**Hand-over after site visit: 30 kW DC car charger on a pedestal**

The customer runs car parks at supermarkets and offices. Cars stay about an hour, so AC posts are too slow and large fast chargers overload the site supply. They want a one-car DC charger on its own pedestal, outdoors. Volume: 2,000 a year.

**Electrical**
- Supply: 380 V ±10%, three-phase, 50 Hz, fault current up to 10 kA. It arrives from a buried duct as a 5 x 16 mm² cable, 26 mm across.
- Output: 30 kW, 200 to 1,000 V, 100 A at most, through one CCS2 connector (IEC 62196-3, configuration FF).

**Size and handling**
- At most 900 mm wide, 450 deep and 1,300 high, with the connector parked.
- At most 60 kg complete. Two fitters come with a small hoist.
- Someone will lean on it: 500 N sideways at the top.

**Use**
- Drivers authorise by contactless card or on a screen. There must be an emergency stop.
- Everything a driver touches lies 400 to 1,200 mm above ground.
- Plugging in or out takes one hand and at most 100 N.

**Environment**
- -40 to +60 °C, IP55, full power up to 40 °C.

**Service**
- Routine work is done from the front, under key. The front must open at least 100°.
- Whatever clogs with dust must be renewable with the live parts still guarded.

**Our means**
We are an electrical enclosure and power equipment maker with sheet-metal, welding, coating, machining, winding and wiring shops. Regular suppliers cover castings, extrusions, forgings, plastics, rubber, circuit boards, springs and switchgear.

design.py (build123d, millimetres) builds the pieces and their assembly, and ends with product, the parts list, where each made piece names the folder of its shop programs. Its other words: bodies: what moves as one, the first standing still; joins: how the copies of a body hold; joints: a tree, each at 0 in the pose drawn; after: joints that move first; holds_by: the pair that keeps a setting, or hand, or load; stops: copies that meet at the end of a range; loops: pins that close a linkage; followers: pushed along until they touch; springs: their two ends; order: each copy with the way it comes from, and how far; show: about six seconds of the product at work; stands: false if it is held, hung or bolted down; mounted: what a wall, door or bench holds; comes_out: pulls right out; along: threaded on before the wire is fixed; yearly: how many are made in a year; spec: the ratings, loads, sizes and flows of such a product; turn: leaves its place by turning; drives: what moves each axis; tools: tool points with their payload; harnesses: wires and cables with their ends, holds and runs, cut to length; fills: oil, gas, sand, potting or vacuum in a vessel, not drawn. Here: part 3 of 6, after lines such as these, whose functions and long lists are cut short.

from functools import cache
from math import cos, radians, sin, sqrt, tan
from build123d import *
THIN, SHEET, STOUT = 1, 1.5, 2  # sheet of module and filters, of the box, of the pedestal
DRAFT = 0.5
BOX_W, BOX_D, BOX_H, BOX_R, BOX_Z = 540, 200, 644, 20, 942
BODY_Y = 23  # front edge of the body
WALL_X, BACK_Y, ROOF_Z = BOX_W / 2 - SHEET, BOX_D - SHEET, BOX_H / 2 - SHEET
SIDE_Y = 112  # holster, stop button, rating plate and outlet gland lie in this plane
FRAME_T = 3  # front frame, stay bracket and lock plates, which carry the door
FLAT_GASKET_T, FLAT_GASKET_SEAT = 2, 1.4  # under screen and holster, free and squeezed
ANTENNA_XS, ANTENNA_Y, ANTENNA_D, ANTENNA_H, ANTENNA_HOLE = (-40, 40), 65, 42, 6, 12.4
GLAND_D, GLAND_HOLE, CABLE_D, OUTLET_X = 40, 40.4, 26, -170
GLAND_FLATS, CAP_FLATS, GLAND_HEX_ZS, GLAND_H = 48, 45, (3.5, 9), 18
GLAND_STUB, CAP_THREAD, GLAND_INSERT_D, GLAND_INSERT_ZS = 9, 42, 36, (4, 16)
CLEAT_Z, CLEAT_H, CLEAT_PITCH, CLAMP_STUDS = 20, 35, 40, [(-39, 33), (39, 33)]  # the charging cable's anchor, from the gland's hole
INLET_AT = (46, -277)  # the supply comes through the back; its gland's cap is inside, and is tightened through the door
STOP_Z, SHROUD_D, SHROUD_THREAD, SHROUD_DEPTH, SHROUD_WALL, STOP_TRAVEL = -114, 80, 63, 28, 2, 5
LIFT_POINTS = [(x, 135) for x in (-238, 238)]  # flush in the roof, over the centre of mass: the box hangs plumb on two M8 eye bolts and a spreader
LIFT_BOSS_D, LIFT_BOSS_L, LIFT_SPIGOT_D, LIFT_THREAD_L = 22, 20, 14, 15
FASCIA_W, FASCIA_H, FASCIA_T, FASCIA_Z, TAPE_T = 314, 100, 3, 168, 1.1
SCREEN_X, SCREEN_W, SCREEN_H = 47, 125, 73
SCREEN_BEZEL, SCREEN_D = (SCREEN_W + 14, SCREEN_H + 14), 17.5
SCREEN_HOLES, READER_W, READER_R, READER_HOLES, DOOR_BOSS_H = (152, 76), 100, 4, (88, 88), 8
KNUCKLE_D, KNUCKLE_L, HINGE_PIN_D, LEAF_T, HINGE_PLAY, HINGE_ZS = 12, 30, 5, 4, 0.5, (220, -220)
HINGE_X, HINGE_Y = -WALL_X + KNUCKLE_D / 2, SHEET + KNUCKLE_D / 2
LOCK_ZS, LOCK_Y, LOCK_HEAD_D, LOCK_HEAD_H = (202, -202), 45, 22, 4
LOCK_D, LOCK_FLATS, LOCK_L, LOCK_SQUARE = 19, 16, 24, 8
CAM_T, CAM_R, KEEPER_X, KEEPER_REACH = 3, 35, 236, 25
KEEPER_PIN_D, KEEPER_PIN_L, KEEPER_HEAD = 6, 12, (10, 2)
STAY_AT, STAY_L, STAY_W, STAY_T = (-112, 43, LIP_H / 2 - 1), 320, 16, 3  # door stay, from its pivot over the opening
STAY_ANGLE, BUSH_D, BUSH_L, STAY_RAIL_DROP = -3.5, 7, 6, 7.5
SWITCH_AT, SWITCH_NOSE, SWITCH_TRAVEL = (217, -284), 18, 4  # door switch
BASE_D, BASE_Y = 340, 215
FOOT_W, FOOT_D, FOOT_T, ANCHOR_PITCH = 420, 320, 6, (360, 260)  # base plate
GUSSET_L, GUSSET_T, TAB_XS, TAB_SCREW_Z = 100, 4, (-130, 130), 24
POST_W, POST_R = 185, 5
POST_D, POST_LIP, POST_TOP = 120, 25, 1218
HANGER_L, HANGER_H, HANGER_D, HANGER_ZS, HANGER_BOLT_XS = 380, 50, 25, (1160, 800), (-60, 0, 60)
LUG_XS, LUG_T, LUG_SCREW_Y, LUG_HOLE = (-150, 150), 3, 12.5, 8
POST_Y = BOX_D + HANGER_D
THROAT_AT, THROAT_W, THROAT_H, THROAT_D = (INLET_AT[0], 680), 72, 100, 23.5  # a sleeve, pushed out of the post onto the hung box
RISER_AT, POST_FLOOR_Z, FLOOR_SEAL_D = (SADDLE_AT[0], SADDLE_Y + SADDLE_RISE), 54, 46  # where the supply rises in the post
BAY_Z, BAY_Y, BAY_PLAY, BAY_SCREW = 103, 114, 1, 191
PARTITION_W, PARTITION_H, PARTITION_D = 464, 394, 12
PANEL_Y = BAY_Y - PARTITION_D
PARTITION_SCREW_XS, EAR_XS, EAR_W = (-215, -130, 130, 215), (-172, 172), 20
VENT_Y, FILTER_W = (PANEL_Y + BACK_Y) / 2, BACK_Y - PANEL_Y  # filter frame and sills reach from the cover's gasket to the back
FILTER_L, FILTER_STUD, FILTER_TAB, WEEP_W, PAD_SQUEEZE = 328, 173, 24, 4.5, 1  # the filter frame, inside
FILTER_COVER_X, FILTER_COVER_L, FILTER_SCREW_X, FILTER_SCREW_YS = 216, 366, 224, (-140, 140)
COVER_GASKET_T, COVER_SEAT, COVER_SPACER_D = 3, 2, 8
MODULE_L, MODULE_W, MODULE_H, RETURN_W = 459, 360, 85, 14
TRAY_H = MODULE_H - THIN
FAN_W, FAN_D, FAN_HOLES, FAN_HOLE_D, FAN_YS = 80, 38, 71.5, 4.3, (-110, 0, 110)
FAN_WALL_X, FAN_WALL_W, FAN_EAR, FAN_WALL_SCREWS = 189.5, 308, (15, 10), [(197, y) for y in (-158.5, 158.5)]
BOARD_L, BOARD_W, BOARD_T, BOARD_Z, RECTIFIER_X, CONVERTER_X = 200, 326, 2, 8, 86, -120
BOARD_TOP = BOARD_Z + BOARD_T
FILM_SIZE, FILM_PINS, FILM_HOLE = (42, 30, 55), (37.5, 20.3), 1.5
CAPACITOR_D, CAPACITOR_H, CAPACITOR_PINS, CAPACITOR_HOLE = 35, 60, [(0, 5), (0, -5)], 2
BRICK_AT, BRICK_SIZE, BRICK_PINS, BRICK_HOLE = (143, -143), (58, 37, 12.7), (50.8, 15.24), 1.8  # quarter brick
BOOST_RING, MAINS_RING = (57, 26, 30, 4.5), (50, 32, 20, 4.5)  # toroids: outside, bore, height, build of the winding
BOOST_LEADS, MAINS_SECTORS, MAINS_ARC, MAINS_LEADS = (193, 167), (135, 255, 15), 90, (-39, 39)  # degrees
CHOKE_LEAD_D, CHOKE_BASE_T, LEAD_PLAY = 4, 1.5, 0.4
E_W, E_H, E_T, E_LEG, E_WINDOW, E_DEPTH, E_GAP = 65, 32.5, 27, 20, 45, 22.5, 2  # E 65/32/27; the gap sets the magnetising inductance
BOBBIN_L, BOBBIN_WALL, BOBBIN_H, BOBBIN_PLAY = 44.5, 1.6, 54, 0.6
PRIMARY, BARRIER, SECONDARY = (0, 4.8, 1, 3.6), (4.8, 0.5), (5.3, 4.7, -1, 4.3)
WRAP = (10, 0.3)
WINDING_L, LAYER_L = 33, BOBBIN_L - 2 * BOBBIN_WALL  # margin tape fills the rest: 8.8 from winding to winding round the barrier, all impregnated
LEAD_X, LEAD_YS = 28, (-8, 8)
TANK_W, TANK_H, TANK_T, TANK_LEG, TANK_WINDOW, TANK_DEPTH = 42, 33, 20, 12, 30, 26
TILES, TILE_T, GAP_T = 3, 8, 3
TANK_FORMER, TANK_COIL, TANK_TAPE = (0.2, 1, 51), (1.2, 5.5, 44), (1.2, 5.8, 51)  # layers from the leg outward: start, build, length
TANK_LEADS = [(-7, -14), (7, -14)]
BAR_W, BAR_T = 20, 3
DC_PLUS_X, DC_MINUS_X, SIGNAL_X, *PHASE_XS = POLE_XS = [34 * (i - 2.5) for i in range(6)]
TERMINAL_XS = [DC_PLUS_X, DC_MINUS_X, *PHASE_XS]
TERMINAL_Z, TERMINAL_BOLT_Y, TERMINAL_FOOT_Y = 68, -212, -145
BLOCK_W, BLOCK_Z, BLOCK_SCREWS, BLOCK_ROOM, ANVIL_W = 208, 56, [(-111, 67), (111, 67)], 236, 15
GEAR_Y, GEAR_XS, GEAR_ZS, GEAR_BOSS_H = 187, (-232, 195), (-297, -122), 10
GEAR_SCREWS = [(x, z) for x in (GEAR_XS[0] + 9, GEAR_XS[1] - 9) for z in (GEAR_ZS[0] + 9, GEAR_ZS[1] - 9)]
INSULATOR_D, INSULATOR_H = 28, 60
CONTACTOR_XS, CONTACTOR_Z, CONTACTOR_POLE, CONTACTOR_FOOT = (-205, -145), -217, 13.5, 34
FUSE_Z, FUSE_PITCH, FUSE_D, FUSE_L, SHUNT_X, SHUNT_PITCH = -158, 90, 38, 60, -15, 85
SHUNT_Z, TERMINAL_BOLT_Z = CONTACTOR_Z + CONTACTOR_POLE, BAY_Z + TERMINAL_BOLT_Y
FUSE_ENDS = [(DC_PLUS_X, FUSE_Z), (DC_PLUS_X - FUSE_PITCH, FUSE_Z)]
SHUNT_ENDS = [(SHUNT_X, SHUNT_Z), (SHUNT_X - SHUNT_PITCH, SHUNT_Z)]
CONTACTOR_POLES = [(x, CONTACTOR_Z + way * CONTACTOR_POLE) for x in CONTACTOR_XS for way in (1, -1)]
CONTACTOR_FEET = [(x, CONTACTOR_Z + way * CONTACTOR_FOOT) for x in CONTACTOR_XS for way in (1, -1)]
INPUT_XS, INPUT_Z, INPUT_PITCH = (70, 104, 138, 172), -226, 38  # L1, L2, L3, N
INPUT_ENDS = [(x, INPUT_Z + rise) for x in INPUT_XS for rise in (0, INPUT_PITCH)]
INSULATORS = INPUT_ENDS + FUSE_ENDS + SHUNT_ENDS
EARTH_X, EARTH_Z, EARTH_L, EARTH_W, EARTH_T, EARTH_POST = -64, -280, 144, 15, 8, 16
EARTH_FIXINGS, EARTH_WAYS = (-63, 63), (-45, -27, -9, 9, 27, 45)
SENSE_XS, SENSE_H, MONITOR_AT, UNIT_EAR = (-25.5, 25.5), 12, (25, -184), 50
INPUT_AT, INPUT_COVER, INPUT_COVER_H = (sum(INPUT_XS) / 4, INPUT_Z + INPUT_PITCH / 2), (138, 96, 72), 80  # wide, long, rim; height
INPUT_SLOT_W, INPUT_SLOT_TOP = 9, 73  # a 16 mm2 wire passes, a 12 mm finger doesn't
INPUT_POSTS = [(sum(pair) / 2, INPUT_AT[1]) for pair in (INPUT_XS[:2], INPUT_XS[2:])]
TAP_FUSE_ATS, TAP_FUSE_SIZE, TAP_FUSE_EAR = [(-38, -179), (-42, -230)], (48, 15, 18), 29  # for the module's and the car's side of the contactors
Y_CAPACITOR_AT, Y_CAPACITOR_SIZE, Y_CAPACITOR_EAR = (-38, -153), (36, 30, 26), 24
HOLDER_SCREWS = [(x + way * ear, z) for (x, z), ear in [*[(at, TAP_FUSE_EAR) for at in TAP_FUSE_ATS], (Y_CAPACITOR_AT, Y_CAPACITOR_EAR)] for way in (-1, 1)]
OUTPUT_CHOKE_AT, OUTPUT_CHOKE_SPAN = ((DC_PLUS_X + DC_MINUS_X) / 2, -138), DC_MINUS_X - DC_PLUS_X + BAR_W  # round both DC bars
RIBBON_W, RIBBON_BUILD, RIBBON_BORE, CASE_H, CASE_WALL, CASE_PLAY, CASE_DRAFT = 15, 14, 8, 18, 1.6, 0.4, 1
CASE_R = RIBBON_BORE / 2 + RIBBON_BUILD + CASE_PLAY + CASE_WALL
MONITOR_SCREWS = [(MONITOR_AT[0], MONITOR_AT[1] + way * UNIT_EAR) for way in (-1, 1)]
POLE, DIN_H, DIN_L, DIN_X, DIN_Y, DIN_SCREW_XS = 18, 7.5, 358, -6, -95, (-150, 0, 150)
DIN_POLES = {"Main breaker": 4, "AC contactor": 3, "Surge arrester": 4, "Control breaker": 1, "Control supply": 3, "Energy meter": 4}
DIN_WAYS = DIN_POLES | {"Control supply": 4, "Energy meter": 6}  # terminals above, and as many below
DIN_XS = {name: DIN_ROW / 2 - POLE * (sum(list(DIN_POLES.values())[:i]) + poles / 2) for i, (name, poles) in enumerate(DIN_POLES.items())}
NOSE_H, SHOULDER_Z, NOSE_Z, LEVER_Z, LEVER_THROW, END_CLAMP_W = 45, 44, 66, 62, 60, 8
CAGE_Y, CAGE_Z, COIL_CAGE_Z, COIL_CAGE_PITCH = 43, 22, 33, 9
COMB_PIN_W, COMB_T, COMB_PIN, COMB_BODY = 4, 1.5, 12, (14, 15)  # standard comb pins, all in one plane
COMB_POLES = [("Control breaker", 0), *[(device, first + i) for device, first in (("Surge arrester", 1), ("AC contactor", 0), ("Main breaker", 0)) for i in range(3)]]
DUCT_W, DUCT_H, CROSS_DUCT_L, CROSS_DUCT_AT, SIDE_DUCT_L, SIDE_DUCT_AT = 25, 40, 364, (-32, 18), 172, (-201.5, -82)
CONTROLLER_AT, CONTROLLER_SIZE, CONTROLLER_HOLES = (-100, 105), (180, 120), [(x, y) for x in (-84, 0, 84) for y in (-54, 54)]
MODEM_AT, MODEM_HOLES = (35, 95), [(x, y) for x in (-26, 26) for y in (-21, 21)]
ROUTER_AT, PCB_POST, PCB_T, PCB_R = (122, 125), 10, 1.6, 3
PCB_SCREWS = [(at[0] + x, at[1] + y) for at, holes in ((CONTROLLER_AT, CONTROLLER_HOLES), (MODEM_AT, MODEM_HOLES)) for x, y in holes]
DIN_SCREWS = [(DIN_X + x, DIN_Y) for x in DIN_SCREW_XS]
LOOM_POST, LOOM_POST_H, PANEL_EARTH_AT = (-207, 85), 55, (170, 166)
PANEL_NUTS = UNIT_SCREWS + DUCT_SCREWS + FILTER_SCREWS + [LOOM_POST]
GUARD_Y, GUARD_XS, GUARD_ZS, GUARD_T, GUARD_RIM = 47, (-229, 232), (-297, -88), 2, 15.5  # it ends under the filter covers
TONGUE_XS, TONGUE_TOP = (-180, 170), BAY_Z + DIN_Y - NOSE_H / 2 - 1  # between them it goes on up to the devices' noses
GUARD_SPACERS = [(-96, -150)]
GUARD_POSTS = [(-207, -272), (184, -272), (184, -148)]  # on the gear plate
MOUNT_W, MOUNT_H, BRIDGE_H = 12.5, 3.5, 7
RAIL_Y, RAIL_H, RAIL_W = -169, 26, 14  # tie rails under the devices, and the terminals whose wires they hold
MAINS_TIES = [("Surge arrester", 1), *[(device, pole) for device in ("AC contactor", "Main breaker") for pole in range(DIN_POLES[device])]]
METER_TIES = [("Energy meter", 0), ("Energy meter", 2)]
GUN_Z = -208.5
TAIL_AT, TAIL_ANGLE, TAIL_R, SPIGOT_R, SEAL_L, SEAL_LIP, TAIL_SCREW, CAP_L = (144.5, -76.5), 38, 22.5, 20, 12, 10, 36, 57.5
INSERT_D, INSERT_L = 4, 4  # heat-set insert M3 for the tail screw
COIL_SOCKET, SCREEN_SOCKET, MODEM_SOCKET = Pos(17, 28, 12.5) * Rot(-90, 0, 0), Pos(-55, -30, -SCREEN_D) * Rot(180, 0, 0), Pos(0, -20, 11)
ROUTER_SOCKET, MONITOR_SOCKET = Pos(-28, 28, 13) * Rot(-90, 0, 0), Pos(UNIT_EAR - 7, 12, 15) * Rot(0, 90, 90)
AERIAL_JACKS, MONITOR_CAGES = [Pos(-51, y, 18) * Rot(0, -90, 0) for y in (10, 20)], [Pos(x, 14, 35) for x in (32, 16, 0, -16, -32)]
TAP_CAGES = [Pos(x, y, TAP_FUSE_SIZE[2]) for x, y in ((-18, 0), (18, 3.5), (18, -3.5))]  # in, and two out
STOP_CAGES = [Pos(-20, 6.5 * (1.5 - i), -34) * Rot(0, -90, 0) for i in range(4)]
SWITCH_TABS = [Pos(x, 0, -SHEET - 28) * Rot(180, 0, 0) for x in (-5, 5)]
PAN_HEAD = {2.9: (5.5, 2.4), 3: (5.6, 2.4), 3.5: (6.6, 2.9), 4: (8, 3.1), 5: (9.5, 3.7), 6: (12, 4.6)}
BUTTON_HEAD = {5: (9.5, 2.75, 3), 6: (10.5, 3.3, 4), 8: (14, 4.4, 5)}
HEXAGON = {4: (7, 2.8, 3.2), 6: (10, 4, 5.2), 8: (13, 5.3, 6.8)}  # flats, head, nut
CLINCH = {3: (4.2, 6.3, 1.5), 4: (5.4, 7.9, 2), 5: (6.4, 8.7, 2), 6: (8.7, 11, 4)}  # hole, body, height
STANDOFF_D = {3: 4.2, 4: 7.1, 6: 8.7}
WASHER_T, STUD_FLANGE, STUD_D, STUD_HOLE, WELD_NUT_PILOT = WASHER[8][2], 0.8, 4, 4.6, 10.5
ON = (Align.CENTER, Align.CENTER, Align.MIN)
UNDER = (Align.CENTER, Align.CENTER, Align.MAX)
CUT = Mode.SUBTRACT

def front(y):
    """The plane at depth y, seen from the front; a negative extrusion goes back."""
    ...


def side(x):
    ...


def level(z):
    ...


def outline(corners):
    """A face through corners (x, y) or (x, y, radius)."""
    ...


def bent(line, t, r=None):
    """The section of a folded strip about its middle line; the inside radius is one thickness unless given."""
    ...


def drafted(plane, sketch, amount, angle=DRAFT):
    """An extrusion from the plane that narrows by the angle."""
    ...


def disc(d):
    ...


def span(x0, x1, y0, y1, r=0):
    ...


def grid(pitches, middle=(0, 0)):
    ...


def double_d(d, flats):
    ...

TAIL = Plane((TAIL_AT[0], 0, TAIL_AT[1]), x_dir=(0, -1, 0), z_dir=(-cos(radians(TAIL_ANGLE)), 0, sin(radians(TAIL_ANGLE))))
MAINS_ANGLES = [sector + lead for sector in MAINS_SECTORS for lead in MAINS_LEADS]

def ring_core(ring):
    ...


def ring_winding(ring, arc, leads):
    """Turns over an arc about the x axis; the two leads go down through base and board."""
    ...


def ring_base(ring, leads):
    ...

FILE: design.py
def make_choke_winding():
    with BuildPart() as winding:
        add(ring_winding(BOOST_RING, 360, BOOST_LEADS))
        with Locations((-BOOST_RING[0] / 2, 0)):
            Box(3 * BOOST_RING[3], 5, BOOST_RING[2] - 6, mode=CUT)  # the first turn stands off the last
    return winding.part


def make_choke_base():
    return ring_base(BOOST_RING, BOOST_LEADS)


def make_mains_choke_core():
    return ring_core(MAINS_RING)


def make_mains_choke_winding():
    return ring_winding(MAINS_RING, MAINS_ARC, MAINS_LEADS)


def make_mains_choke_base():
    return ring_base(MAINS_RING, MAINS_ANGLES)


def make_ferrite_half():
    with BuildPart() as core:
        with BuildSketch():
            add(span(0, E_H, -E_W / 2, E_W / 2))
            for way in (1, -1):
                add(span(-1, E_DEPTH, way * E_LEG / 2, way * E_WINDOW / 2, 0.5), mode=CUT)
            Rectangle(E_GAP, E_WINDOW, mode=CUT)
        extrude(amount=E_T / 2, both=True)
        chamfer(core.edges().filter_by(Plane.XY), 0.3)
    return core.part


def lead_depth(winding):
    return -(E_T + BOBBIN_PLAY) / 2 - BOBBIN_WALL - winding[0] - winding[1] / 2


def make_bobbin():
    y, z, end = (E_LEG + BOBBIN_PLAY) / 2, (E_T + BOBBIN_PLAY) / 2, BOBBIN_L / 2
    with BuildPart() as bobbin:
        add(drafted(Plane.XY, span(0.5 - end, end - 0.5, -y - BOBBIN_WALL, y + BOBBIN_WALL), z + BOBBIN_WALL))
        fillet(bobbin.edges().filter_by(Axis.X).group_by(Axis.Z)[-1], 2)
        for x in (-end, end - BOBBIN_WALL):
            add(drafted(Plane.XY, span(x, x + BOBBIN_WALL, 0.5 - E_WINDOW / 2, E_WINDOW / 2 - 0.5), BOBBIN_H / 2))
        mirror(about=Plane.XY)
        for winding in (PRIMARY, SECONDARY):
            add(drafted(side(0), span(-y, y, -z, z, 0.6), winding[2] * end, -DRAFT), mode=CUT)
            with BuildSketch(side(winding[2] * end)):
                with Locations([(lead, lead_depth(winding)) for lead in LEAD_YS]):
                    Circle((winding[3] + LEAD_PLAY) / 2)
            extrude(amount=-winding[2] * BOBBIN_WALL, mode=CUT)
    return bobbin.part


def winding_layer(start, build, length):
    """A layer that begins so far out from the bobbin's tube."""
    with BuildPart() as layer:
        with BuildSketch(Plane.YZ):
            for out, mode in ((start + build, Mode.ADD), (start, CUT)):
                RectangleRounded(E_LEG + BOBBIN_PLAY + 2 * (BOBBIN_WALL + out), E_T + BOBBIN_PLAY + 2 * (BOBBIN_WALL + out), 2 + out, mode=mode)
        extrude(amount=length / 2, both=True)
    return layer.part


def litz_winding(winding):
    """A layer of litz wire; both ends leave through one flange and turn down through the board."""
    (start, build, way, d), z = winding, lead_depth(winding)
    first = way * (WINDING_L / 2 - 1)
    with BuildPart() as coil:
        add(winding_layer(start, build, WINDING_L))
        for y in LEAD_YS:
            with BuildLine() as lead:
                FilletPolyline((first, y, z), (way * LEAD_X, y, z), (way * LEAD_X, y, -BOBBIN_H / 2 - BOARD_T - 1.5), radius=4.5)
            sweep(side(first) * Pos(y, z) * disc(d), lead.wire())
    return coil.part


def make_primary_winding():
    return litz_winding(PRIMARY)


def taping(winding, cover):
    """Margin tape at both ends of a winding, with ways for its leads, and tape over all from flange to flange."""
    start, build, way, d = winding
    with BuildPart() as tape:
        add(winding_layer(start, build + cover[1], LAYER_L))
        add(winding_layer(start, build, WINDING_L), mode=CUT)
        with BuildSketch(Plane.YZ):
            with Locations([(y, lead_depth(winding)) for y in LEAD_YS]):
                Rectangle(d, build)
        extrude(amount=way * LAYER_L, mode=CUT)
    return tape.part


def make_winding_barrier():
    return taping(PRIMARY, BARRIER)


def make_winding_wrap():
    return taping(SECONDARY, WRAP)


def make_secondary_winding():
    return litz_winding(SECONDARY)


def make_resonant_core():
    stack = TILES * TILE_T + (TILES + 1) * GAP_T
    with BuildPart() as core:
        with BuildSketch(Plane.XZ):
            add(span(-TANK_W / 2, TANK_W / 2, 0, TANK_H))
            for way in (1, -1):
                add(span(way * TANK_LEG / 2, way * TANK_WINDOW / 2, -1, TANK_DEPTH, 0.5), mode=CUT)
            Rectangle(TANK_WINDOW, stack, mode=CUT)
        extrude(amount=TANK_T / 2, both=True)
        chamfer(core.edges().filter_by(Plane.XZ), 0.5)
    return core.part


def make_core_tile():
    with BuildPart() as tile:
        Box(TANK_LEG, TANK_T, TILE_T)
        chamfer(tile.edges().filter_by(Axis.Z), 0.5)
    return tile.part


def make_gap_spacer():
    with BuildPart() as spacer:
        with BuildSketch():
            RectangleRounded(TANK_LEG, TANK_T, 1.5)
        extrude(amount=GAP_T / 2, both=True)
    return spacer.part


def tank_layer(start, build, length):
    with BuildPart() as layer:
        with BuildSketch():
            for out, mode in ((start + build, Mode.ADD), (start, CUT)):
                RectangleRounded(TANK_LEG + 2 * out, TANK_T + 2 * out, 0.8 + out, mode=mode)
        extrude(amount=length / 2, both=True)
    return layer.part


def make_resonant_former():
    return tank_layer(*TANK_FORMER)


def make_resonant_winding():
    """Two layers of litz wire, up and down again; both ends go through the board."""
    with BuildPart() as coil:
        add(tank_layer(*TANK_COIL))
        with Locations(TANK_LEADS):
            Cylinder(PRIMARY[3] / 2, TANK_H + BOARD_T + 1.5, align=UNDER)
    return coil.part


def make_resonant_tape():
    """Margins and wrap shut the winding in."""
    with BuildPart() as tape:
        add(tank_layer(*TANK_TAPE))
        add(tank_layer(*TANK_COIL), mode=CUT)
        with Locations(TANK_LEADS):
            Cylinder(PRIMARY[3] / 2, TANK_H, align=UNDER, mode=CUT)
    return tape.part


def make_module_terminal():
    out, foot, riser = TERMINAL_Z + BAR_T / 2, BOARD_TOP + BAR_T / 2, TERMINAL_FOOT_Y - 16
    with BuildPart() as bar:
        extrude(Plane.YZ * bent([(TERMINAL_BOLT_Y - 10, out), (riser, out), (riser, foot), (TERMINAL_FOOT_Y + 9, foot)], BAR_T), BAR_W / 2, both=True)
        with Locations((0, TERMINAL_BOLT_Y, out)):
            Hole(CLINCH[6][0] / 2)
        with Locations((0, TERMINAL_FOOT_Y, out)):
            Hole(2.75)
    return bar.part


def make_terminal_block():
    wall, bar = -MODULE_W / 2, TERMINAL_Z + BAR_T / 2
    reach = wall - TERMINAL_BOLT_Y + 10
    with BuildPart() as block:
        extrude(front(wall + THIN) * span(1 - BLOCK_ROOM / 2, BLOCK_ROOM / 2 - 1, BLOCK_Z - 5, TRAY_H, 2), -2)
        extrude(front(wall + THIN) * span(-BLOCK_W / 2, BLOCK_W / 2, BLOCK_Z, TRAY_H), THIN)
        with BuildSketch(mode=Mode.PRIVATE) as comb:  # barriers between the poles
            add(span(-BLOCK_W / 2 + 0.8, BLOCK_W / 2 - 0.8, BLOCK_Z, BLOCK_Z + 2.4))
            with Locations((0, (BLOCK_Z + TRAY_H) / 2)), GridLocations(POLE_XS[1] - POLE_XS[0], 0, len(POLE_XS) + 1, 1):
                Rectangle(2.4, TRAY_H - BLOCK_Z)
        add(drafted(front(wall), comb.sketch, reach))
        for x in TERMINAL_XS:
            anvil = span(x - ANVIL_W / 2, x + ANVIL_W / 2, BLOCK_Z - 1, BLOCK_Z + 4)  # lets the press reach the terminal's nut
            add(drafted(front(wall - reach), anvil, -10 - ANVIL_W / 2), mode=CUT)
            sleeve = span(x - BAR_W / 2 - 2, x + BAR_W / 2 + 2, bar - 3.5, bar + 3.5, 1)
            add(drafted(front(wall), sleeve, 16))
            add(drafted(front(wall + THIN + 2), sleeve, -8))
            add(drafted(front(wall - 16), span(x - BAR_W / 2 - 0.1, x + BAR_W / 2 + 0.1, bar - 1.6, bar + 1.6), -30, -DRAFT), mode=CUT)
        extrude(front(wall) * Pos(SIGNAL_X, bar) * disc(7), -THIN - 2, mode=CUT)  # for the CAN lead
        for x, z in BLOCK_SCREWS:
            add(drafted(front(wall + THIN), Pos(x, z) * disc(6.5), -11))
            extrude(front(wall + THIN) * Pos(x, z) * disc(2.4), -11, mode=CUT)
    return block.part


def make_capacitor():
    with BuildPart() as can:
        Cylinder(CAPACITOR_D / 2, CAPACITOR_H, align=ON)
        fillet(can.edges().sort_by(Axis.Z)[-1], 1.5)
        with Locations(CAPACITOR_PINS):
            Box(1.5, 0.8, 4, align=UNDER)
    return can.part


def make_link_capacitor():
    with BuildPart() as case:
        Box(*FILM_SIZE, align=ON)
        fillet(case.edges().filter_by(Axis.Z), 1.5)
        with Locations(grid(FILM_PINS)):
            Cylinder(FILM_HOLE / 2 - 0.15, 4, align=UNDER)
    return case.part


def make_auxiliary_supply():
    with BuildPart() as brick:
        Box(*BRICK_SIZE, align=ON)
        fillet(brick.edges().filter_by(Axis.Z), 2)
        with Locations(grid(BRICK_PINS)):
            Cylinder(0.75, BOARD_T + 2, align=UNDER)
    return brick.part


def make_fan_frame():
    with BuildPart() as frame:
        with BuildSketch():
            RectangleRounded(FAN_W, FAN_W, 4)
            Circle(FAN_W / 2 - 1.5, mode=CUT)
            with GridLocations(FAN_HOLES, FAN_HOLES, 2, 2):
                Circle(FAN_HOLE_D / 2, mode=CUT)
        extrude(amount=-FAN_D)
        with BuildSketch(level(-FAN_D)):
            Circle(18)
            with PolarLocations(28, 4, 45):
                Rectangle(24, 3)
        extrude(amount=5)
        with Locations((0, 0, -FAN_D)):
            Cylinder(14, 27, align=ON)  # stator round the bearing tube
            Cylinder(1.52, 27, align=ON, mode=CUT)
    return frame.part


def make_fan_rotor():
    with BuildPart() as rotor:
        with Locations((0, 0, -17)):
            with PolarLocations(26, 7):
                Box(21, 28, 1.4, rotation=(-50, 0, 0))
            Cylinder(18, 28)
        with Locations((0, 0, -6)):
            Cylinder(14.5, 25, align=UNDER, mode=CUT)
            Cylinder(1.5, 30, align=UNDER)
            Cylinder(4, 5, align=UNDER)
    return rotor.part


# ---- Gear plate and bars

def make_gear_plate():
    (left, right), (low, high), (x, z) = GEAR_XS, GEAR_ZS, INLET_AT
    with BuildPart() as plate:
        with BuildSketch():
            add(outline([(left, low, 4), (x - 32, low, 2), (x - 32, z + 32, 30), (x + 32, z + 32, 30), (x + 32, low, 2),
                         (right, low, 4), (right, high, 4), (left, high, 4)]))
            for places, d in ((GEAR_SCREWS, 7), (INSULATORS, 9), (CONTACTOR_FEET, CLINCH[5][0]),
                              (GUARD_POSTS + INPUT_POSTS + MONITOR_SCREWS + HOLDER_SCREWS, CLINCH[4][0]),
                              ([(EARTH_X + x, EARTH_Z) for x in EARTH_FIXINGS], STANDOFF_D[6])):
                with Locations(places):
                    Circle(d / 2, mode=CUT)
        extrude(amount=-SHEET)
    return plate.part


def flat_bar(line, first_hole=9):
    """A flat bar along a line with square turns, a hole at each end and its origin in the first."""
    points = [Vector(*p) - Vector(*line[0]) for p in line]
    with BuildPart() as bar:
        with BuildSketch() as blank:
            for a, b in zip(points, points[1:]):
                with Locations((a + b) / 2):
                    Rectangle(abs(b.X - a.X) + BAR_W, abs(b.Y - a.Y) + BAR_W)
            fillet(blank.vertices(), 4)
            for point, d in ((points[0], first_hole), (points[-1], 9)):
                with Locations(point):
                    Circle(d / 2, mode=CUT)
        extrude(amount=BAR_T)
    return bar.part


def make_input_bar():
    return flat_bar(INPUT_ENDS[:2])


def make_plus_bar():
    return flat_bar([(DC_PLUS_X, TERMINAL_BOLT_Z), FUSE_ENDS[0]], 7)


def make_minus_bar():
    return flat_bar([(DC_MINUS_X, TERMINAL_BOLT_Z), (DC_MINUS_X, FUSE_Z), (SHUNT_X, FUSE_Z), SHUNT_ENDS[0]], 7)


def make_fuse_bar():
    return flat_bar([FUSE_ENDS[1], (CONTACTOR_XS[0], FUSE_Z), CONTACTOR_POLES[0]])


def make_shunt_bar():
    return flat_bar([SHUNT_ENDS[1], CONTACTOR_POLES[2]])


def racetrack(r):
    with BuildSketch() as sketch:
        SlotCenterToCenter(OUTPUT_CHOKE_SPAN, 2 * r)
    return sketch.sketch


def make_output_choke_core():
    """Both DC bars pass it once: 20 uH against common-mode current, between the Y capacitors of the module and those on the gear plate."""
    with BuildPart() as core:
        with BuildSketch():
            add(racetrack(RIBBON_BORE / 2 + RIBBON_BUILD))
            add(racetrack(RIBBON_BORE / 2), mode=CUT)
        extrude(amount=RIBBON_W)
    return core.part


def make_output_choke_case():
    """A trough in which the core is potted; its sleeve parts the core from the bars."""
    with BuildPart() as case:
        add(drafted(level(CASE_H), racetrack(CASE_R), -CASE_H, CASE_DRAFT))
        fillet(case.edges().group_by(Axis.Z)[0], 1)
        add(drafted(level(CASE_H), racetrack(CASE_R - CASE_WALL), CASE_WALL - CASE_H, CASE_DRAFT), mode=CUT)
        add(drafted(Plane.XY, racetrack((RIBBON_BORE - CASE_PLAY) / 2), CASE_H, CASE_DRAFT))
        add(drafted(level(CASE_H), racetrack(BAR_T / 2 + 0.05), -CASE_H, -CASE_DRAFT), mode=CUT)
    return case.part


def make_earth_bar():
    with BuildPart() as bar:
        Box(EARTH_L, EARTH_W, EARTH_T, align=ON)
        with Locations([(x, 0) for x in EARTH_FIXINGS]):
            Hole(3.3)
        with Locations([(x, 0) for x in EARTH_WAYS]):
            Hole(3)
    return bar.part


def make_insulator():
    r, h = INSULATOR_D / 2, INSULATOR_H
    with BuildPart() as insulator:
        revolve(Plane.XZ * outline([(0, 18), (4, 18), (4, 0), (r - 2, 0), (r - 3.5, h / 2), (r - 2, h), (4, h), (4, h - 18), (0, h - 18)]), Axis.Z)
        with BuildSketch(level(h / 2)):
            RegularPolygon(r, 6)
        extrude(amount=9, both=True)
    return insulator.part


def mouth(socket, pins):
    """The room of a JST XH plug."""
    with BuildPart() as room:
        with Locations(socket):
            Box(2.5 * (pins + 1), 5.9, 5, align=UNDER)
    return room.part

def make_dc_contactor():
    can = INSULATOR_H - 4
    with BuildPart() as contactor:
        with BuildSketch():
            SlotCenterToCenter(2 * CONTACTOR_FOOT, 14, rotation=90)
            with GridLocations(0, 2 * CONTACTOR_FOOT, 1, 2):
                Circle(2.75, mode=CUT)
        extrude(amount=6)
        Cylinder(27, can, align=ON)
        fillet(contactor.edges().sort_by(Axis.Z)[-1], 3)
        with Locations((0, 0, can)):
            Box(44, 2.5, 16, align=ON)  # barrier between the poles
        with Locations((0, 0, INSULATOR_H)), GridLocations(0, 2 * CONTACTOR_POLE, 1, 2):
            Cylinder(8.5, 4, align=UNDER)
            Hole(4, 16)
        with Locations(COIL_SOCKET):
            Box(16, 9, 18, align=UNDER)
        add(mouth(COIL_SOCKET, 4), mode=CUT)
    return contactor.part


def make_fuse():
    with BuildPart() as fuse:
        Box(FUSE_PITCH + 22, 22, BAR_T, align=ON)
        with Locations((0, 0, BAR_T / 2)):
            Cylinder(FUSE_D / 2, FUSE_L, rotation=(0, 90, 0))
        with GridLocations(FUSE_PITCH, 0, 2, 1):
            Hole(4.5)
    return fuse.part


def make_shunt():
    with BuildPart() as shunt:
        with GridLocations(SHUNT_PITCH - 10, 0, 2, 1):
            Box(32, 22, BAR_T, align=ON)
        with Locations([(x, 0) for x in SENSE_XS]):
            Box(8, 22, SENSE_H, align=ON)
        with Locations((0, 0, 3)), GridLocations(0, 7, 1, 3):
            Box(2 * SENSE_XS[1], 1, 8, align=ON)
        with Locations([(x, 0, SENSE_H) for x in SENSE_XS]):
            Cylinder(2, 8, align=UNDER, mode=CUT)
        with GridLocations(SHUNT_PITCH, 0, 2, 1):
            Hole(4.5)
    return shunt.part


# ---- Partition and controls

def make_partition():
    y, low, high = (MODULE_W + SHEET) / 2, SHEET / 2 - PARTITION_D, -SHEET / 2
    with BuildPart() as partition:
        section = bent([(-PARTITION_H / 2, low), (-y, low), (-y, high), (y + BAY_PLAY, high), (y + BAY_PLAY, low), (PARTITION_H / 2, low)], SHEET)
        extrude(Plane.YZ * section, PARTITION_W / 2, both=True)
        with BuildSketch():
            for places, d in (([(x, way * BAY_SCREW) for x in PARTITION_SCREW_XS for way in (1, -1)], 5), (PCB_SCREWS, STANDOFF_D[3]),
                              (PANEL_NUTS + GUARD_SPACERS, CLINCH[4][0]), (DIN_SCREWS + [PANEL_EARTH_AT], CLINCH[5][0])):
                with Locations(places):
                    Circle(d / 2)
            with GridLocations(PARTITION_W, PARTITION_H, 2, 2):
                Rectangle(8, 8, rotation=45)
            for end, half in ((PARTITION_W, FAN_WALL_W / 2), (FAN_WALL_X + FAN_EAR[0], FAN_WALL_W / 2 + FAN_EAR[1])):  # the fan wall comes out here
                add(span(FAN_WALL_X - 1, end + 1, -half - 1, half + 1, 1))
        extrude(amount=-PARTITION_D, mode=CUT)
        with Locations([(x, 0, -PARTITION_D) for x in EAR_XS]):
            Box(EAR_W + 2, PARTITION_H, 2 * SHEET + 1, align=ON, mode=CUT)  # the module's ears pass under
    return partition.part


def make_controller_board():
    with BuildPart() as board:
        with BuildSketch():
            RectangleRounded(*CONTROLLER_SIZE, PCB_R)
            with Locations(CONTROLLER_HOLES):
                Circle(1.6, mode=CUT)
        extrude(amount=PCB_T)
    return board.part


def make_touch_guard():
    """Covers the bare live parts, and stays on for a filter change; three rims come forward to the frame, and two go back beside its tongue."""
    (left, right), (low, high), mid, corner = GUARD_XS, GUARD_ZS, GUARD_T / 2, 2.5 * GUARD_T
    rim, notch = mid + GUARD_RIM, (SWITCH_AT[0] - 16, SWITCH_AT[1] + 16)
    with BuildPart() as guard:
        across = bent([(left, rim), (left, mid), (right, mid), (right + GUARD_RIM * tan(radians(30)), rim)], GUARD_T)  # slanted past the lock
        extrude(front(high - corner) * across, high - low - 2 * corner)
        upright = bent([(low, rim), (low, mid), (high, mid), (high, mid - GUARD_RIM)], GUARD_T)
        extrude(side(left + corner) * upright, right - left - 2 * corner)
        extrude(span(TONGUE_XS[0] - 3, TONGUE_XS[1] + 3, high - corner, TONGUE_TOP), 2 * rim, both=True, mode=CUT)
        extrude(outline([(TONGUE_XS[0], high - corner), (TONGUE_XS[1], high - corner), (TONGUE_XS[1], TONGUE_TOP, 4), (TONGUE_XS[0], TONGUE_TOP, 4)]), GUARD_T)
        with BuildSketch():
            add(span(notch[0], BOX_W / 2, -BOX_H / 2, notch[1], 2))  # for the door switch
            with Locations(GUARD_POSTS + [(x, BAY_Z + y) for x, y in GUARD_SPACERS]):
                Circle(2.5)
        extrude(amount=2 * rim, mode=CUT)
    return guard.part


def make_input_cover():
    """The input bars are live ahead of the main breaker; this box stays over them and their lugs when the guard is off."""
    (wide, long, rim), mid, corner = INPUT_COVER, GUARD_T / 2, 1.5 * GUARD_T
    with BuildPart() as cover:
        for plane, half, reach in ((Plane.XZ, wide / 2, long / 2), (Plane.YZ, long / 2, wide / 2)):
            extrude(plane * bent([(-half, -rim), (-half, mid), (half, mid), (half, -rim)], GUARD_T), reach - corner, both=True)
        with BuildSketch(Plane.XZ):
            with Locations([(x - INPUT_AT[0], -INPUT_COVER_H) for x in INPUT_XS]):
                SlotOverall(2 * INPUT_SLOT_TOP, INPUT_SLOT_W, rotation=90)
        extrude(amount=long, both=True, mode=CUT)
        with Locations([(x - INPUT_AT[0], 0) for x, _ in INPUT_POSTS]):
            Hole(2.5)
    return cover.part


def make_tap_fuse():
    long, wide, high = TAP_FUSE_SIZE
    with BuildPart() as holder:
        Box(long, wide, high, align=ON)
        Box(2 * TAP_FUSE_EAR + 10, wide, 1.5, align=ON)
        Box(24, 8, high + 4, align=ON)  # the fuse's carrier pulls out here
        with GridLocations(2 * TAP_FUSE_EAR, 0, 2, 1):
            Hole(2.25)
        with Locations(TAP_CAGES):
            Box(4, 4, 10, align=UNDER, mode=CUT)
    return holder.part


def make_y_capacitor():
    """Its case and ears are the earth terminal."""
    with BuildPart() as case:
        Box(*Y_CAPACITOR_SIZE, align=ON)
        fillet(case.edges().filter_by(Axis.Z), 3)
        Box(2 * Y_CAPACITOR_EAR + 10, 14, 1.5, align=ON)
        with GridLocations(2 * Y_CAPACITOR_EAR, 0, 2, 1):
            Hole(2.25)
    return case.part


def make_din_rail():
    """EN 60715, 35 x 7.5; z = 0 is the front of the lips."""
    with BuildPart() as rail:
        extrude(Plane.YZ * bent([(-17.5, -0.5), (-13, -0.5), (-13, 0.5 - DIN_H), (13, 0.5 - DIN_H), (13, -0.5), (17.5, -0.5)], 1, 0.5), DIN_L / 2, both=True)
        with BuildSketch():
            with GridLocations(25, 0, 13, 1):
                SlotOverall(15, 5.3)
        extrude(amount=-DIN_H, mode=CUT)
    return rail.part


def din_foot():
    """The recess for the rail, with a hook behind each lip."""
    half = [(17.65, 0), (17.65, -1.1), (15.5, -1.1), (15.5, -3), (17.5, -5)]
    return outline(half + [(-y, z) for y, z in half[::-1]])


def cage_x(device, pole):
    """Poles count from the left."""
    return DIN_XS[device] + POLE * DIN_POLES[device] * ((pole + 0.5) / DIN_WAYS[device] - 0.5)


def make_din_device(name, face=None):
    """A modular device; face is "lever" for the main breaker's, "toggle", "modules" or "window"."""
    wide, terminals = POLE * DIN_POLES[name] - 0.2, DIN_WAYS[name]
    half = [(CAGE_Y, -5), (CAGE_Y, SHOULDER_Z, 2), (NOSE_H / 2, SHOULDER_Z), (NOSE_H / 2, NOSE_Z, 2)]
    with BuildPart() as device:
        with BuildSketch(Plane.YZ):
            add(outline(half + [(-y, *rest) for y, *rest in half[::-1]]))
            add(din_foot(), mode=CUT)
        extrude(amount=wide / 2, both=True)
        pitch = (wide + 0.2) / terminals
        with Locations((0, 0, CAGE_Z)), GridLocations(pitch, 2 * CAGE_Y - COMB_PIN, terminals, 2):
            Box(pitch / 2, COMB_PIN, pitch / 2, mode=CUT)
        if name == "AC contactor":  # coil and auxiliary contact
            with Locations((0, CAGE_Y, COIL_CAGE_Z)), GridLocations(COIL_CAGE_PITCH, 0, 4, 1):
                Box(3.5, 2 * COMB_PIN, 3.5, mode=CUT)
        with Locations((0, 0, SHOULDER_Z)), GridLocations(pitch, 70, terminals, 2):
            Hole(pitch / 5, 8)
        with Locations((0, 0, NOSE_Z)):
            if face == "modules":
                with GridLocations(POLE, 0, terminals - 1, 1):
                    Box(0.6, NOSE_H, NOSE_Z - SHOULDER_Z, align=UNDER, mode=CUT)
            elif face == "window":
                Box(wide - 16, 22, 0.6, align=UNDER, mode=CUT)
            elif face == "toggle":
                Box(wide - 6, 4, 20, rotation=(-LEVER_THROW / 2, 0, 0))
        if face == "lever":
            with Locations((0, 0, LEVER_Z)):
                Cylinder(8.1, wide - 7.6, rotation=(0, 90, 0), mode=CUT)
    return device.part


def make_comb_busbar():
    """Its pins lie on the fixed jaws; its insulated body stands back from the mouths, so that a wire still goes in."""
    pins, jaw, (deep, high) = [cage_x(*pole) for pole in COMB_POLES], CAGE_Z - POLE / 4, COMB_BODY
    with BuildPart() as comb:
        extrude(level(jaw + COMB_T) * span(pins[0] - POLE / 2, pins[-1] + POLE / 2, CAGE_Y, CAGE_Y + deep), -high)
        with Locations([(x, CAGE_Y - COMB_PIN / 2, jaw) for x in pins]):
            Box(COMB_PIN_W, COMB_PIN, COMB_T, align=ON)
    return comb.part


def make_breaker_lever():
    wide = POLE * DIN_POLES["Main breaker"] - 8
    with BuildPart() as lever:
        Cylinder(8, wide, rotation=(0, 90, 0))
        Box(wide, 4, 17, align=ON)
    return lever.part


def make_end_clamp():
    with BuildPart() as clamp:
        with BuildSketch(Plane.YZ):
            add(outline([(-22, -5), (22, -5), (22, 14), (10, 28), (-10, 28), (-22, 14)]))
            add(din_foot(), mode=CUT)
        extrude(amount=END_CLAMP_W / 2, both=True)
    return clamp.part


def make_duct(length, gate=None):
    """At the gate the wall is broken out for the duct that meets it."""
    with BuildPart() as duct:
        Box(length, DUCT_W, DUCT_H - 1.2, align=ON)
        with Locations((0, 0, 1.5)):
            Box(length, DUCT_W - 3, DUCT_H, align=ON, mode=CUT)
        with Locations((0, 0, 8)), GridLocations(20, 0, int(length / 20), 1):
            Box(8, DUCT_W, DUCT_H, align=ON, mode=CUT)
        if gate:
            with Locations((gate, -DUCT_W / 2, 1.5)):
                Box(DUCT_W - 3, 4, DUCT_H, align=ON, mode=CUT)
        with GridLocations(length - 60, 0, 2, 1):
            Hole(2.25)
    return duct.part


def make_duct_lid(length):
    with BuildPart() as lid:
        Box(length, DUCT_W + 2, 5, align=UNDER)
        with Locations((0, 0, -1.2)):
            Box(length, DUCT_W, 5, align=UNDER, mode=CUT)
    return lid.part


def make_powerline_modem():
    with BuildPart() as modem:
        Box(60, 50, PCB_T, align=ON)
        Box(28, 24, 6, align=ON)
        with Locations(MODEM_SOCKET):
            Box(20, 8, 11, align=UNDER)
        add(mouth(MODEM_SOCKET, 6), mode=CUT)
        with Locations(MODEM_HOLES):
            Hole(1.6)
    return modem.part


def cased_unit(wide, high):
    with BuildPart() as unit:
        Box(2 * UNIT_EAR - 14, wide, high, align=ON)
        fillet(unit.edges().filter_by(Axis.Z), 3)
        Box(2 * UNIT_EAR + 12, 20, 1.5, align=ON)
        with GridLocations(2 * UNIT_EAR, 0, 2, 1):
            Hole(2.25)
    return unit.part


def make_network_modem():
    with BuildPart() as modem:
        add(cased_unit(56, 26))
        add(mouth(ROUTER_SOCKET, 4), mode=CUT)
        with Locations(AERIAL_JACKS):
            Cylinder(3.15, 8, align=UNDER)  # SMA
    return modem.part


def make_insulation_monitor():
    with BuildPart() as monitor:
        add(cased_unit(50, 35))
        add(mouth(MONITOR_SOCKET, 6), mode=CUT)
        with Locations(MONITOR_CAGES):
            Box(4, 4, 10, align=UNDER, mode=CUT)
    return monitor.part


def make_tie_mount():
    with BuildPart() as mount:
        with BuildSketch():
            RectangleRounded(MOUNT_W, MOUNT_W, 1)
        extrude(amount=1.2)
        Box(6.5, 5, MOUNT_H, align=ON)
        with Locations((0, 0, 1.2)):
            Box(3.2, 5, 1.3, align=ON, mode=CUT)
    return mount.part


def tie_rail(poles):
    """Spot welded to the partition; a tie passes through the slots on either side of each wire."""
    slots, web = sorted({round(DIN_X + cage_x(*pole) + way * POLE / 2) for pole in poles for way in (-1, 1)}), RAIL_Y + RAIL_W / 2 + SHEET
    with BuildPart() as rail:
        section = bent([(web + RAIL_W, SHEET / 2), (web, SHEET / 2), (web, RAIL_H - SHEET / 2), (RAIL_Y - RAIL_W / 2, RAIL_H - SHEET / 2)], SHEET)
        extrude(side(slots[0] - 5) * section, slots[-1] - slots[0] + 10, dir=(1, 0, 0))
        with BuildSketch(level(RAIL_H)):
            with Locations([(x, RAIL_Y) for x in slots]):
                SlotOverall(6, 3, rotation=90)
        extrude(amount=-SHEET, mode=CUT)
    return rail.part


def make_mains_tie_rail():
    return tie_rail(MAINS_TIES)


def make_meter_tie_rail():
    return tie_rail(METER_TIES)


def make_tie_bridge(t=0.8):
    low, high = t / 2, BRIDGE_H - t / 2
    with BuildPart() as bridge:
        extrude(Plane.XZ * bent([(-9, low), (-3.5, low), (-3.5, high), (3.5, high), (3.5, low), (9, low)], t), 2.5, both=True)
    return bridge.part


def make_loom_post():
    with BuildPart() as post:
        extrude(hexagon(8), LOOM_POST_H)
        Cylinder(2, 6, align=UNDER)
        with Locations((0, 0, LOOM_POST_H)):
            add(make_tie_mount())
    return post.part


# ---- Bought fittings

def make_screen():
    """z = 0 is the door's face."""
    ears, bezel = -SHEET - DOOR_BOSS_H, SHEET + FLAT_GASKET_SEAT
    with BuildPart() as screen:
        with Locations((0, 0, -bezel)):
            Box(SCREEN_W, SCREEN_H, bezel + TAPE_T + FASCIA_T, align=ON)
            Box(*SCREEN_BEZEL, SCREEN_D - bezel, align=UNDER)
        with Locations((0, 0, ears)):
            Box(SCREEN_HOLES[0] + 10, SCREEN_BEZEL[1], PCB_T, align=UNDER)
        with Locations(grid(SCREEN_HOLES)):
            Hole(1.7)
        add(mouth(SCREEN_SOCKET, 4), mode=CUT)
    return screen.part


def make_antenna():
    with BuildPart() as antenna:
        revolve(Plane.XZ * outline([(0, -14), (6, -14), (6, 0), (ANTENNA_D / 2, 0), (ANTENNA_D / 2 - 2, ANTENNA_H, 1.5), (0, ANTENNA_H)]), Axis.Z)
    return antenna.part


def make_gland():
    """M40 x 1.5"""
    (low, high), (seat, top) = GLAND_HEX_ZS, GLAND_INSERT_ZS
    with BuildPart() as gland:
        Cylinder(GLAND_D / 2, GLAND_STUB, align=UNDER)
        Cylinder(GLAND_FLATS / 2 - 0.2, low, align=ON)
        extrude(level(low) * hexagon(GLAND_FLATS), high - low)
        Cylinder(CAP_THREAD / 2, top - 1, align=ON)
        Hole(CABLE_D / 2 + 1)
        extrude(level(seat) * disc(GLAND_INSERT_D), top, mode=CUT)
    return gland.part


def make_gland_cap():
    """Screwed home, it closes the insert on the jacket."""
    rim = level(GLAND_HEX_ZS[1])
    with BuildPart() as cap:
        extrude(rim * disc(GLAND_FLATS - 0.4), GLAND_H - GLAND_HEX_ZS[1])
        fillet(cap.edges().sort_by(Axis.Z)[-1], 3.5)
        extrude(rim * hexagon(CAP_FLATS), GLAND_H, mode=Mode.INTERSECT)
        Hole(CABLE_D / 2 + 1)
        extrude(rim * disc(CAP_THREAD), GLAND_INSERT_ZS[1] - GLAND_HEX_ZS[1], mode=CUT)
    return cap.part


def make_gland_insert():
    with BuildPart() as insert:
        revolve(Plane.XZ * span(CABLE_D / 2, GLAND_INSERT_D / 2, *GLAND_INSERT_ZS), Axis.Z)
    return insert.part


def make_cable_cleat():
    """One of its screws closes the slit."""
    with BuildPart() as cleat:
        with BuildSketch(Plane.XZ):
            RectangleRounded(CLEAT_PITCH + 16, CLEAT_H, 2)
            Circle(CABLE_D / 2, mode=CUT)
            add(span(0, CLEAT_PITCH, 0.5, 4), mode=CUT)
        extrude(amount=8, both=True)
        with GridLocations(CLEAT_PITCH, 0, 2, 1):
            Hole(2.75)
    return cleat.part


def make_lock_barrel():
    with BuildPart() as barrel:
        Cylinder(LOCK_HEAD_D / 2, LOCK_HEAD_H, align=ON)
        chamfer(barrel.edges().sort_by(Axis.Z)[-1], 2.5)
        extrude(double_d(LOCK_D, LOCK_FLATS), 0.2 - LOCK_L)
        Hole(6.5)
        with Locations((0, 0, LOCK_HEAD_H)):
            Hole(7.5, 3)
    return barrel.part


def make_lock_plug():
    with BuildPart() as plug:
        with Locations((0, 0, LOCK_HEAD_H)):
            Cylinder(7.45, 3, align=UNDER)
            Cylinder(6.45, LOCK_HEAD_H + LOCK_L, align=UNDER)
            Box(1.8, 8, 16, align=UNDER, mode=CUT)
        with Locations((0, 0, -LOCK_L - CAM_T + 0.2)):
            Box(LOCK_SQUARE, LOCK_SQUARE, CAM_T, align=ON)
            Cylinder(2.5, 12, align=ON, mode=CUT)
    return plug.part


def make_stop_switch():
    """A 22 mm device."""
    with BuildPart() as switch:
        revolve(Plane.XZ * outline([(0, -16), (11, -16), (11, 0), (14.5, 0), (14.5, 9), (8, 9), (8, -STOP_TRAVEL), (0, -STOP_TRAVEL)]), Axis.Z)
    return switch.part


def make_stop_button():
    with BuildPart() as button:
        revolve(Plane.XZ * outline([(0, 0), (7.9, 0), (7.9, 16), (15, 16), (15, 26, 3), (6, 28), (0, 28)]), Axis.Z)
    return button.part


def make_stop_contacts():
    with BuildPart() as block:
        Cylinder(15, 10, align=UNDER)
        with Locations((0, 0, -10)):
            Box(40, 28, 30, align=UNDER)
        Hole(11, 15)
        with Locations(STOP_CAGES):
            Box(3.5, 3.5, 10, align=UNDER, mode=CUT)
    return block.part


def make_door_switch():
    with BuildPart() as switch:
        with Locations((0, 0, -SHEET)):
            Box(22, 18, 28, align=UNDER)
            Cylinder(6, SWITCH_NOSE + SHEET, align=ON)
        with Locations((0, 0, SWITCH_NOSE)):
            Hole(3.05, 16)
        with Locations(SWITCH_TABS):
            Box(4.8, 0.5, 7, align=ON)
    return switch.part


def make_switch_plunger():
    with BuildPart() as plunger:
        Cylinder(3, 21, align=UNDER)
        fillet(plunger.edges().sort_by(Axis.Z)[-1], 2)
    return plunger.part


# ---- Fasteners

def hexagon(flats):
    with BuildSketch() as sketch:
        RegularPolygon(flats / 2, 6, major_radius=False)
    return sketch.sketch


@cache
def make_pan_screw(d, length):
    head, high = PAN_HEAD[d]
    with BuildPart() as screw:
        revolve(Plane.XZ * outline([(0, -length), (d / 2, -length), (d / 2, 0), (head / 2, 0), (head / 2, high, 0.6 * high), (0, high)]), Axis.Z)
        with Locations(Pos(0, 0, high), Pos(0, 0, high) * Rot(0, 0, 90)):
            Box(head / 2, d / 5, high / 2, align=UNDER, mode=CUT)
    return screw.part


@cache
def make_button_screw(d, length):
    head, high, key = BUTTON_HEAD[d]
    with BuildPart() as screw:
        revolve(Plane.XZ * outline([(0, -length), (d / 2, -length), (d / 2, 0), (head / 2, 0), (head / 2, high, 0.85 * high), (0, high)]), Axis.Z)
        extrude(level(high) * hexagon(key), -0.6 * high, mode=CUT)
    return screw.part


@cache
def make_bolt(d, length):
    with BuildPart() as bolt:
        extrude(hexagon(HEXAGON[d][0]), HEXAGON[d][1])
        Cylinder(d / 2, length, align=UNDER)
    return bolt.part


@cache
def make_nut(d, flats=None, high=None):
    with BuildPart() as nut:
        extrude(hexagon(flats or HEXAGON[d][0]), high or HEXAGON[d][2])
        Hole(d / 2)
    return nut.part


@cache
def make_ring(bore, outside, high):
    with BuildPart() as ring:
        Cylinder(outside / 2, high, align=ON)
        Hole(bore / 2)
    return ring.part


@cache
def make_clinch_nut(d):
    hole, body, high = CLINCH[d]
    with BuildPart() as nut:
        Cylinder(body / 2, high, align=ON)
        Cylinder(hole / 2, 0.9, align=UNDER)
        Hole(d / 2)
    return nut.part


def make_insert():
    with BuildPart() as insert:
        Cylinder(INSERT_D / 2, INSERT_L, align=UNDER)
        Hole(1.5)
    return insert.part


def make_dowel(d, length):
    with BuildPart() as dowel:
        Cylinder(d / 2, length, align=ON)
        chamfer(dowel.edges().filter_by(GeomType.CIRCLE), d / 10)
    return dowel.part


def make_clinch_stud(d, length):
    with BuildPart() as stud:
        Cylinder(d / 2, length, align=ON)
        chamfer(stud.edges().sort_by(Axis.Z)[-1], d / 10)
    return stud.part


def make_weld_nut():
    with BuildPart() as nut:
        extrude(hexagon(14), 6.5)
        Cylinder(WELD_NUT_PILOT / 2, 0.8, align=UNDER)
        Hole(4)
    return nut.part


def make_weld_stud(d, length):
    with BuildPart() as stud:
        add(make_clinch_stud(d, length))
        Cylinder(d / 2 + 0.75, STUD_FLANGE, align=ON)
    return stud.part


@cache
def make_weld_boss(d, length):
    with BuildPart() as boss:
        Cylinder(d / 2 + 2, length, align=ON)
        with Locations((0, 0, length)):
            Hole(d / 2, length - 1)
    return boss.part


def make_lifting_boss():
    """Blind, and welded all round, so that the roof stays tight; z = 0 is the roof's top."""
    with BuildPart() as boss:
        Cylinder(LIFT_SPIGOT_D / 2, SHEET, align=UNDER)
        with Locations((0, 0, -SHEET)):
            Cylinder(LIFT_BOSS_D / 2, LIFT_BOSS_L, align=UNDER)
        Hole(4, LIFT_THREAD_L)
    return boss.part


def make_set_screw(d, length):
    with BuildPart() as screw:
        Cylinder(d / 2, length, align=UNDER)
        chamfer(screw.edges().sort_by(Axis.Z)[0], 0.6)
        extrude(hexagon(d / 2), -d / 2, mode=CUT)
    return screw.part


@cache
def make_spacer(length):
    with BuildPart() as spacer:
        extrude(hexagon(8), length)
        Cylinder(2, 6, align=UNDER)
        with Locations((0, 0, length)):
            Hole(2, 10)
    return spacer.part


def make_e_clip():
    with BuildPart() as clip:
        with BuildSketch():
            Circle(4.5)
            Circle(2, mode=CUT)
            add(span(0, 5, -1.65, 1.65), mode=CUT)
        extrude(amount=0.7)
    return clip.part


# ---- Places

FRONT, RIGHT, FLIP = front(0).location, side(0).location, Rot(0, 180, 0)
BOX = Pos(0, 0, BOX_Z)


def facing(y, z=0):
    """A frame in the box at depth y that looks at the door."""
    return BOX * Pos(0, y, z) * FRONT


def spots(frame, places, z=0, turn=Location()):
    return [frame * Pos(x, y, z) * turn for x, y in places]


DOOR, BACK, GEAR, PANEL, MODULE = facing(0), facing(BACK_Y), facing(GEAR_Y), facing(PANEL_Y, BAY_Z), facing(BAY_Y + TRAY_H, BAY_Z)
RIGHT_WALL, LEFT_WALL = BOX * Pos(BOX_W / 2) * RIGHT, BOX * Pos(-BOX_W / 2) * RIGHT
POST_FRONT, POST_BACK = Pos(0, POST_Y) * FRONT, Pos(0, POST_Y + POST_D) * FRONT
SKIRT, RISER = Pos(0, BASE_Y + BASE_D / 2) * FRONT, Pos(0, POST_Y) * Pos(*RISER_AT)
GUN = BOX * Pos(BOX_W / 2, SIDE_Y, GUN_Z)
TAIL_FIXING = GUN * TAIL.location * Pos(0, 0, TAIL_SCREW) * Rot(0, -90, 0)
STOP = RIGHT_WALL * Pos(SIDE_Y, STOP_Z)
SWITCH = facing(BODY_Y + FRAME_T) * Pos(*SWITCH_AT)
OUTLET, INLET = BOX * Pos(OUTLET_X, SIDE_Y, -BOX_H / 2) * FLIP, BACK * Pos(*INLET_AT)
THROAT = POST_FRONT * Pos(*THROAT_AT, -2 * STOUT)
DIN = PANEL * Pos(DIN_X, DIN_Y, DIN_H)
LEVER = DIN * Pos(DIN_XS["Main breaker"], 0, LEVER_Z)
CROSS_DUCT, SIDE_DUCT = PANEL * Pos(*CROSS_DUCT_AT), PANEL * Pos(*SIDE_DUCT_AT) * Rot(0, 0, 90)
GUSSETS = [Pos(x, POST_Y, FOOT_T) * Rot(0, 0, -90) for x in (-80, 80)] + [
    Pos(way * POST_W / 2, POST_Y + POST_D / 2, FOOT_T) * Rot(0, 0, 90 - 90 * way) for way in (1, -1)]
HANGER_BOLTS = [(x, z) for z in HANGER_ZS for x in HANGER_BOLT_XS]
TAB_SCREWS = [(x, TAB_SCREW_Z) for x in TAB_XS]
LUGS = [Pos(x, BOX_D, z + HANGER_H / 2) for z in HANGER_ZS for x in LUG_XS]
HINGES = [BOX * Pos(HINGE_X, HINGE_Y, z) for z in HINGE_ZS]
STAY = BOX * Pos(*STAY_AT)
STAY_BAR = STAY * Pos(0, 0, -BUSH_L) * Rot(0, 0, STAY_ANGLE)
KEEPER_PINS = [BOX * Pos(KEEPER_X, LOCK_Y - KEEPER_REACH, z) * RIGHT * FLIP for z in LOCK_ZS] + [STAY_BAR * Pos(STAY_L, 0, STAY_T - KEEPER_PIN_L) * FLIP]
LOCKS = spots(RIGHT_WALL, [(LOCK_Y, z) for z in LOCK_ZS])
ANTENNAS = spots(BOX, [(x, ANTENNA_Y) for x in ANTENNA_XS], BOX_H / 2)
LIFTS = spots(BOX, LIFT_POINTS, BOX_H / 2)
FILTERS = [RIGHT_WALL * Pos(VENT_Y, BAY_Z, -SHEET) * FLIP, LEFT_WALL * Pos(VENT_Y, BAY_Z, SHEET)]
FILTER_STUDS = [place * Pos(0, way * FILTER_STUD) for place in FILTERS for way in (1, -1)]
FAN_COVER, FILTER_COVER = [PANEL * Rot(0, 0, turn) * Pos(FILTER_SCREW_X, 0, COVER_SEAT) for turn in (0, 180)]
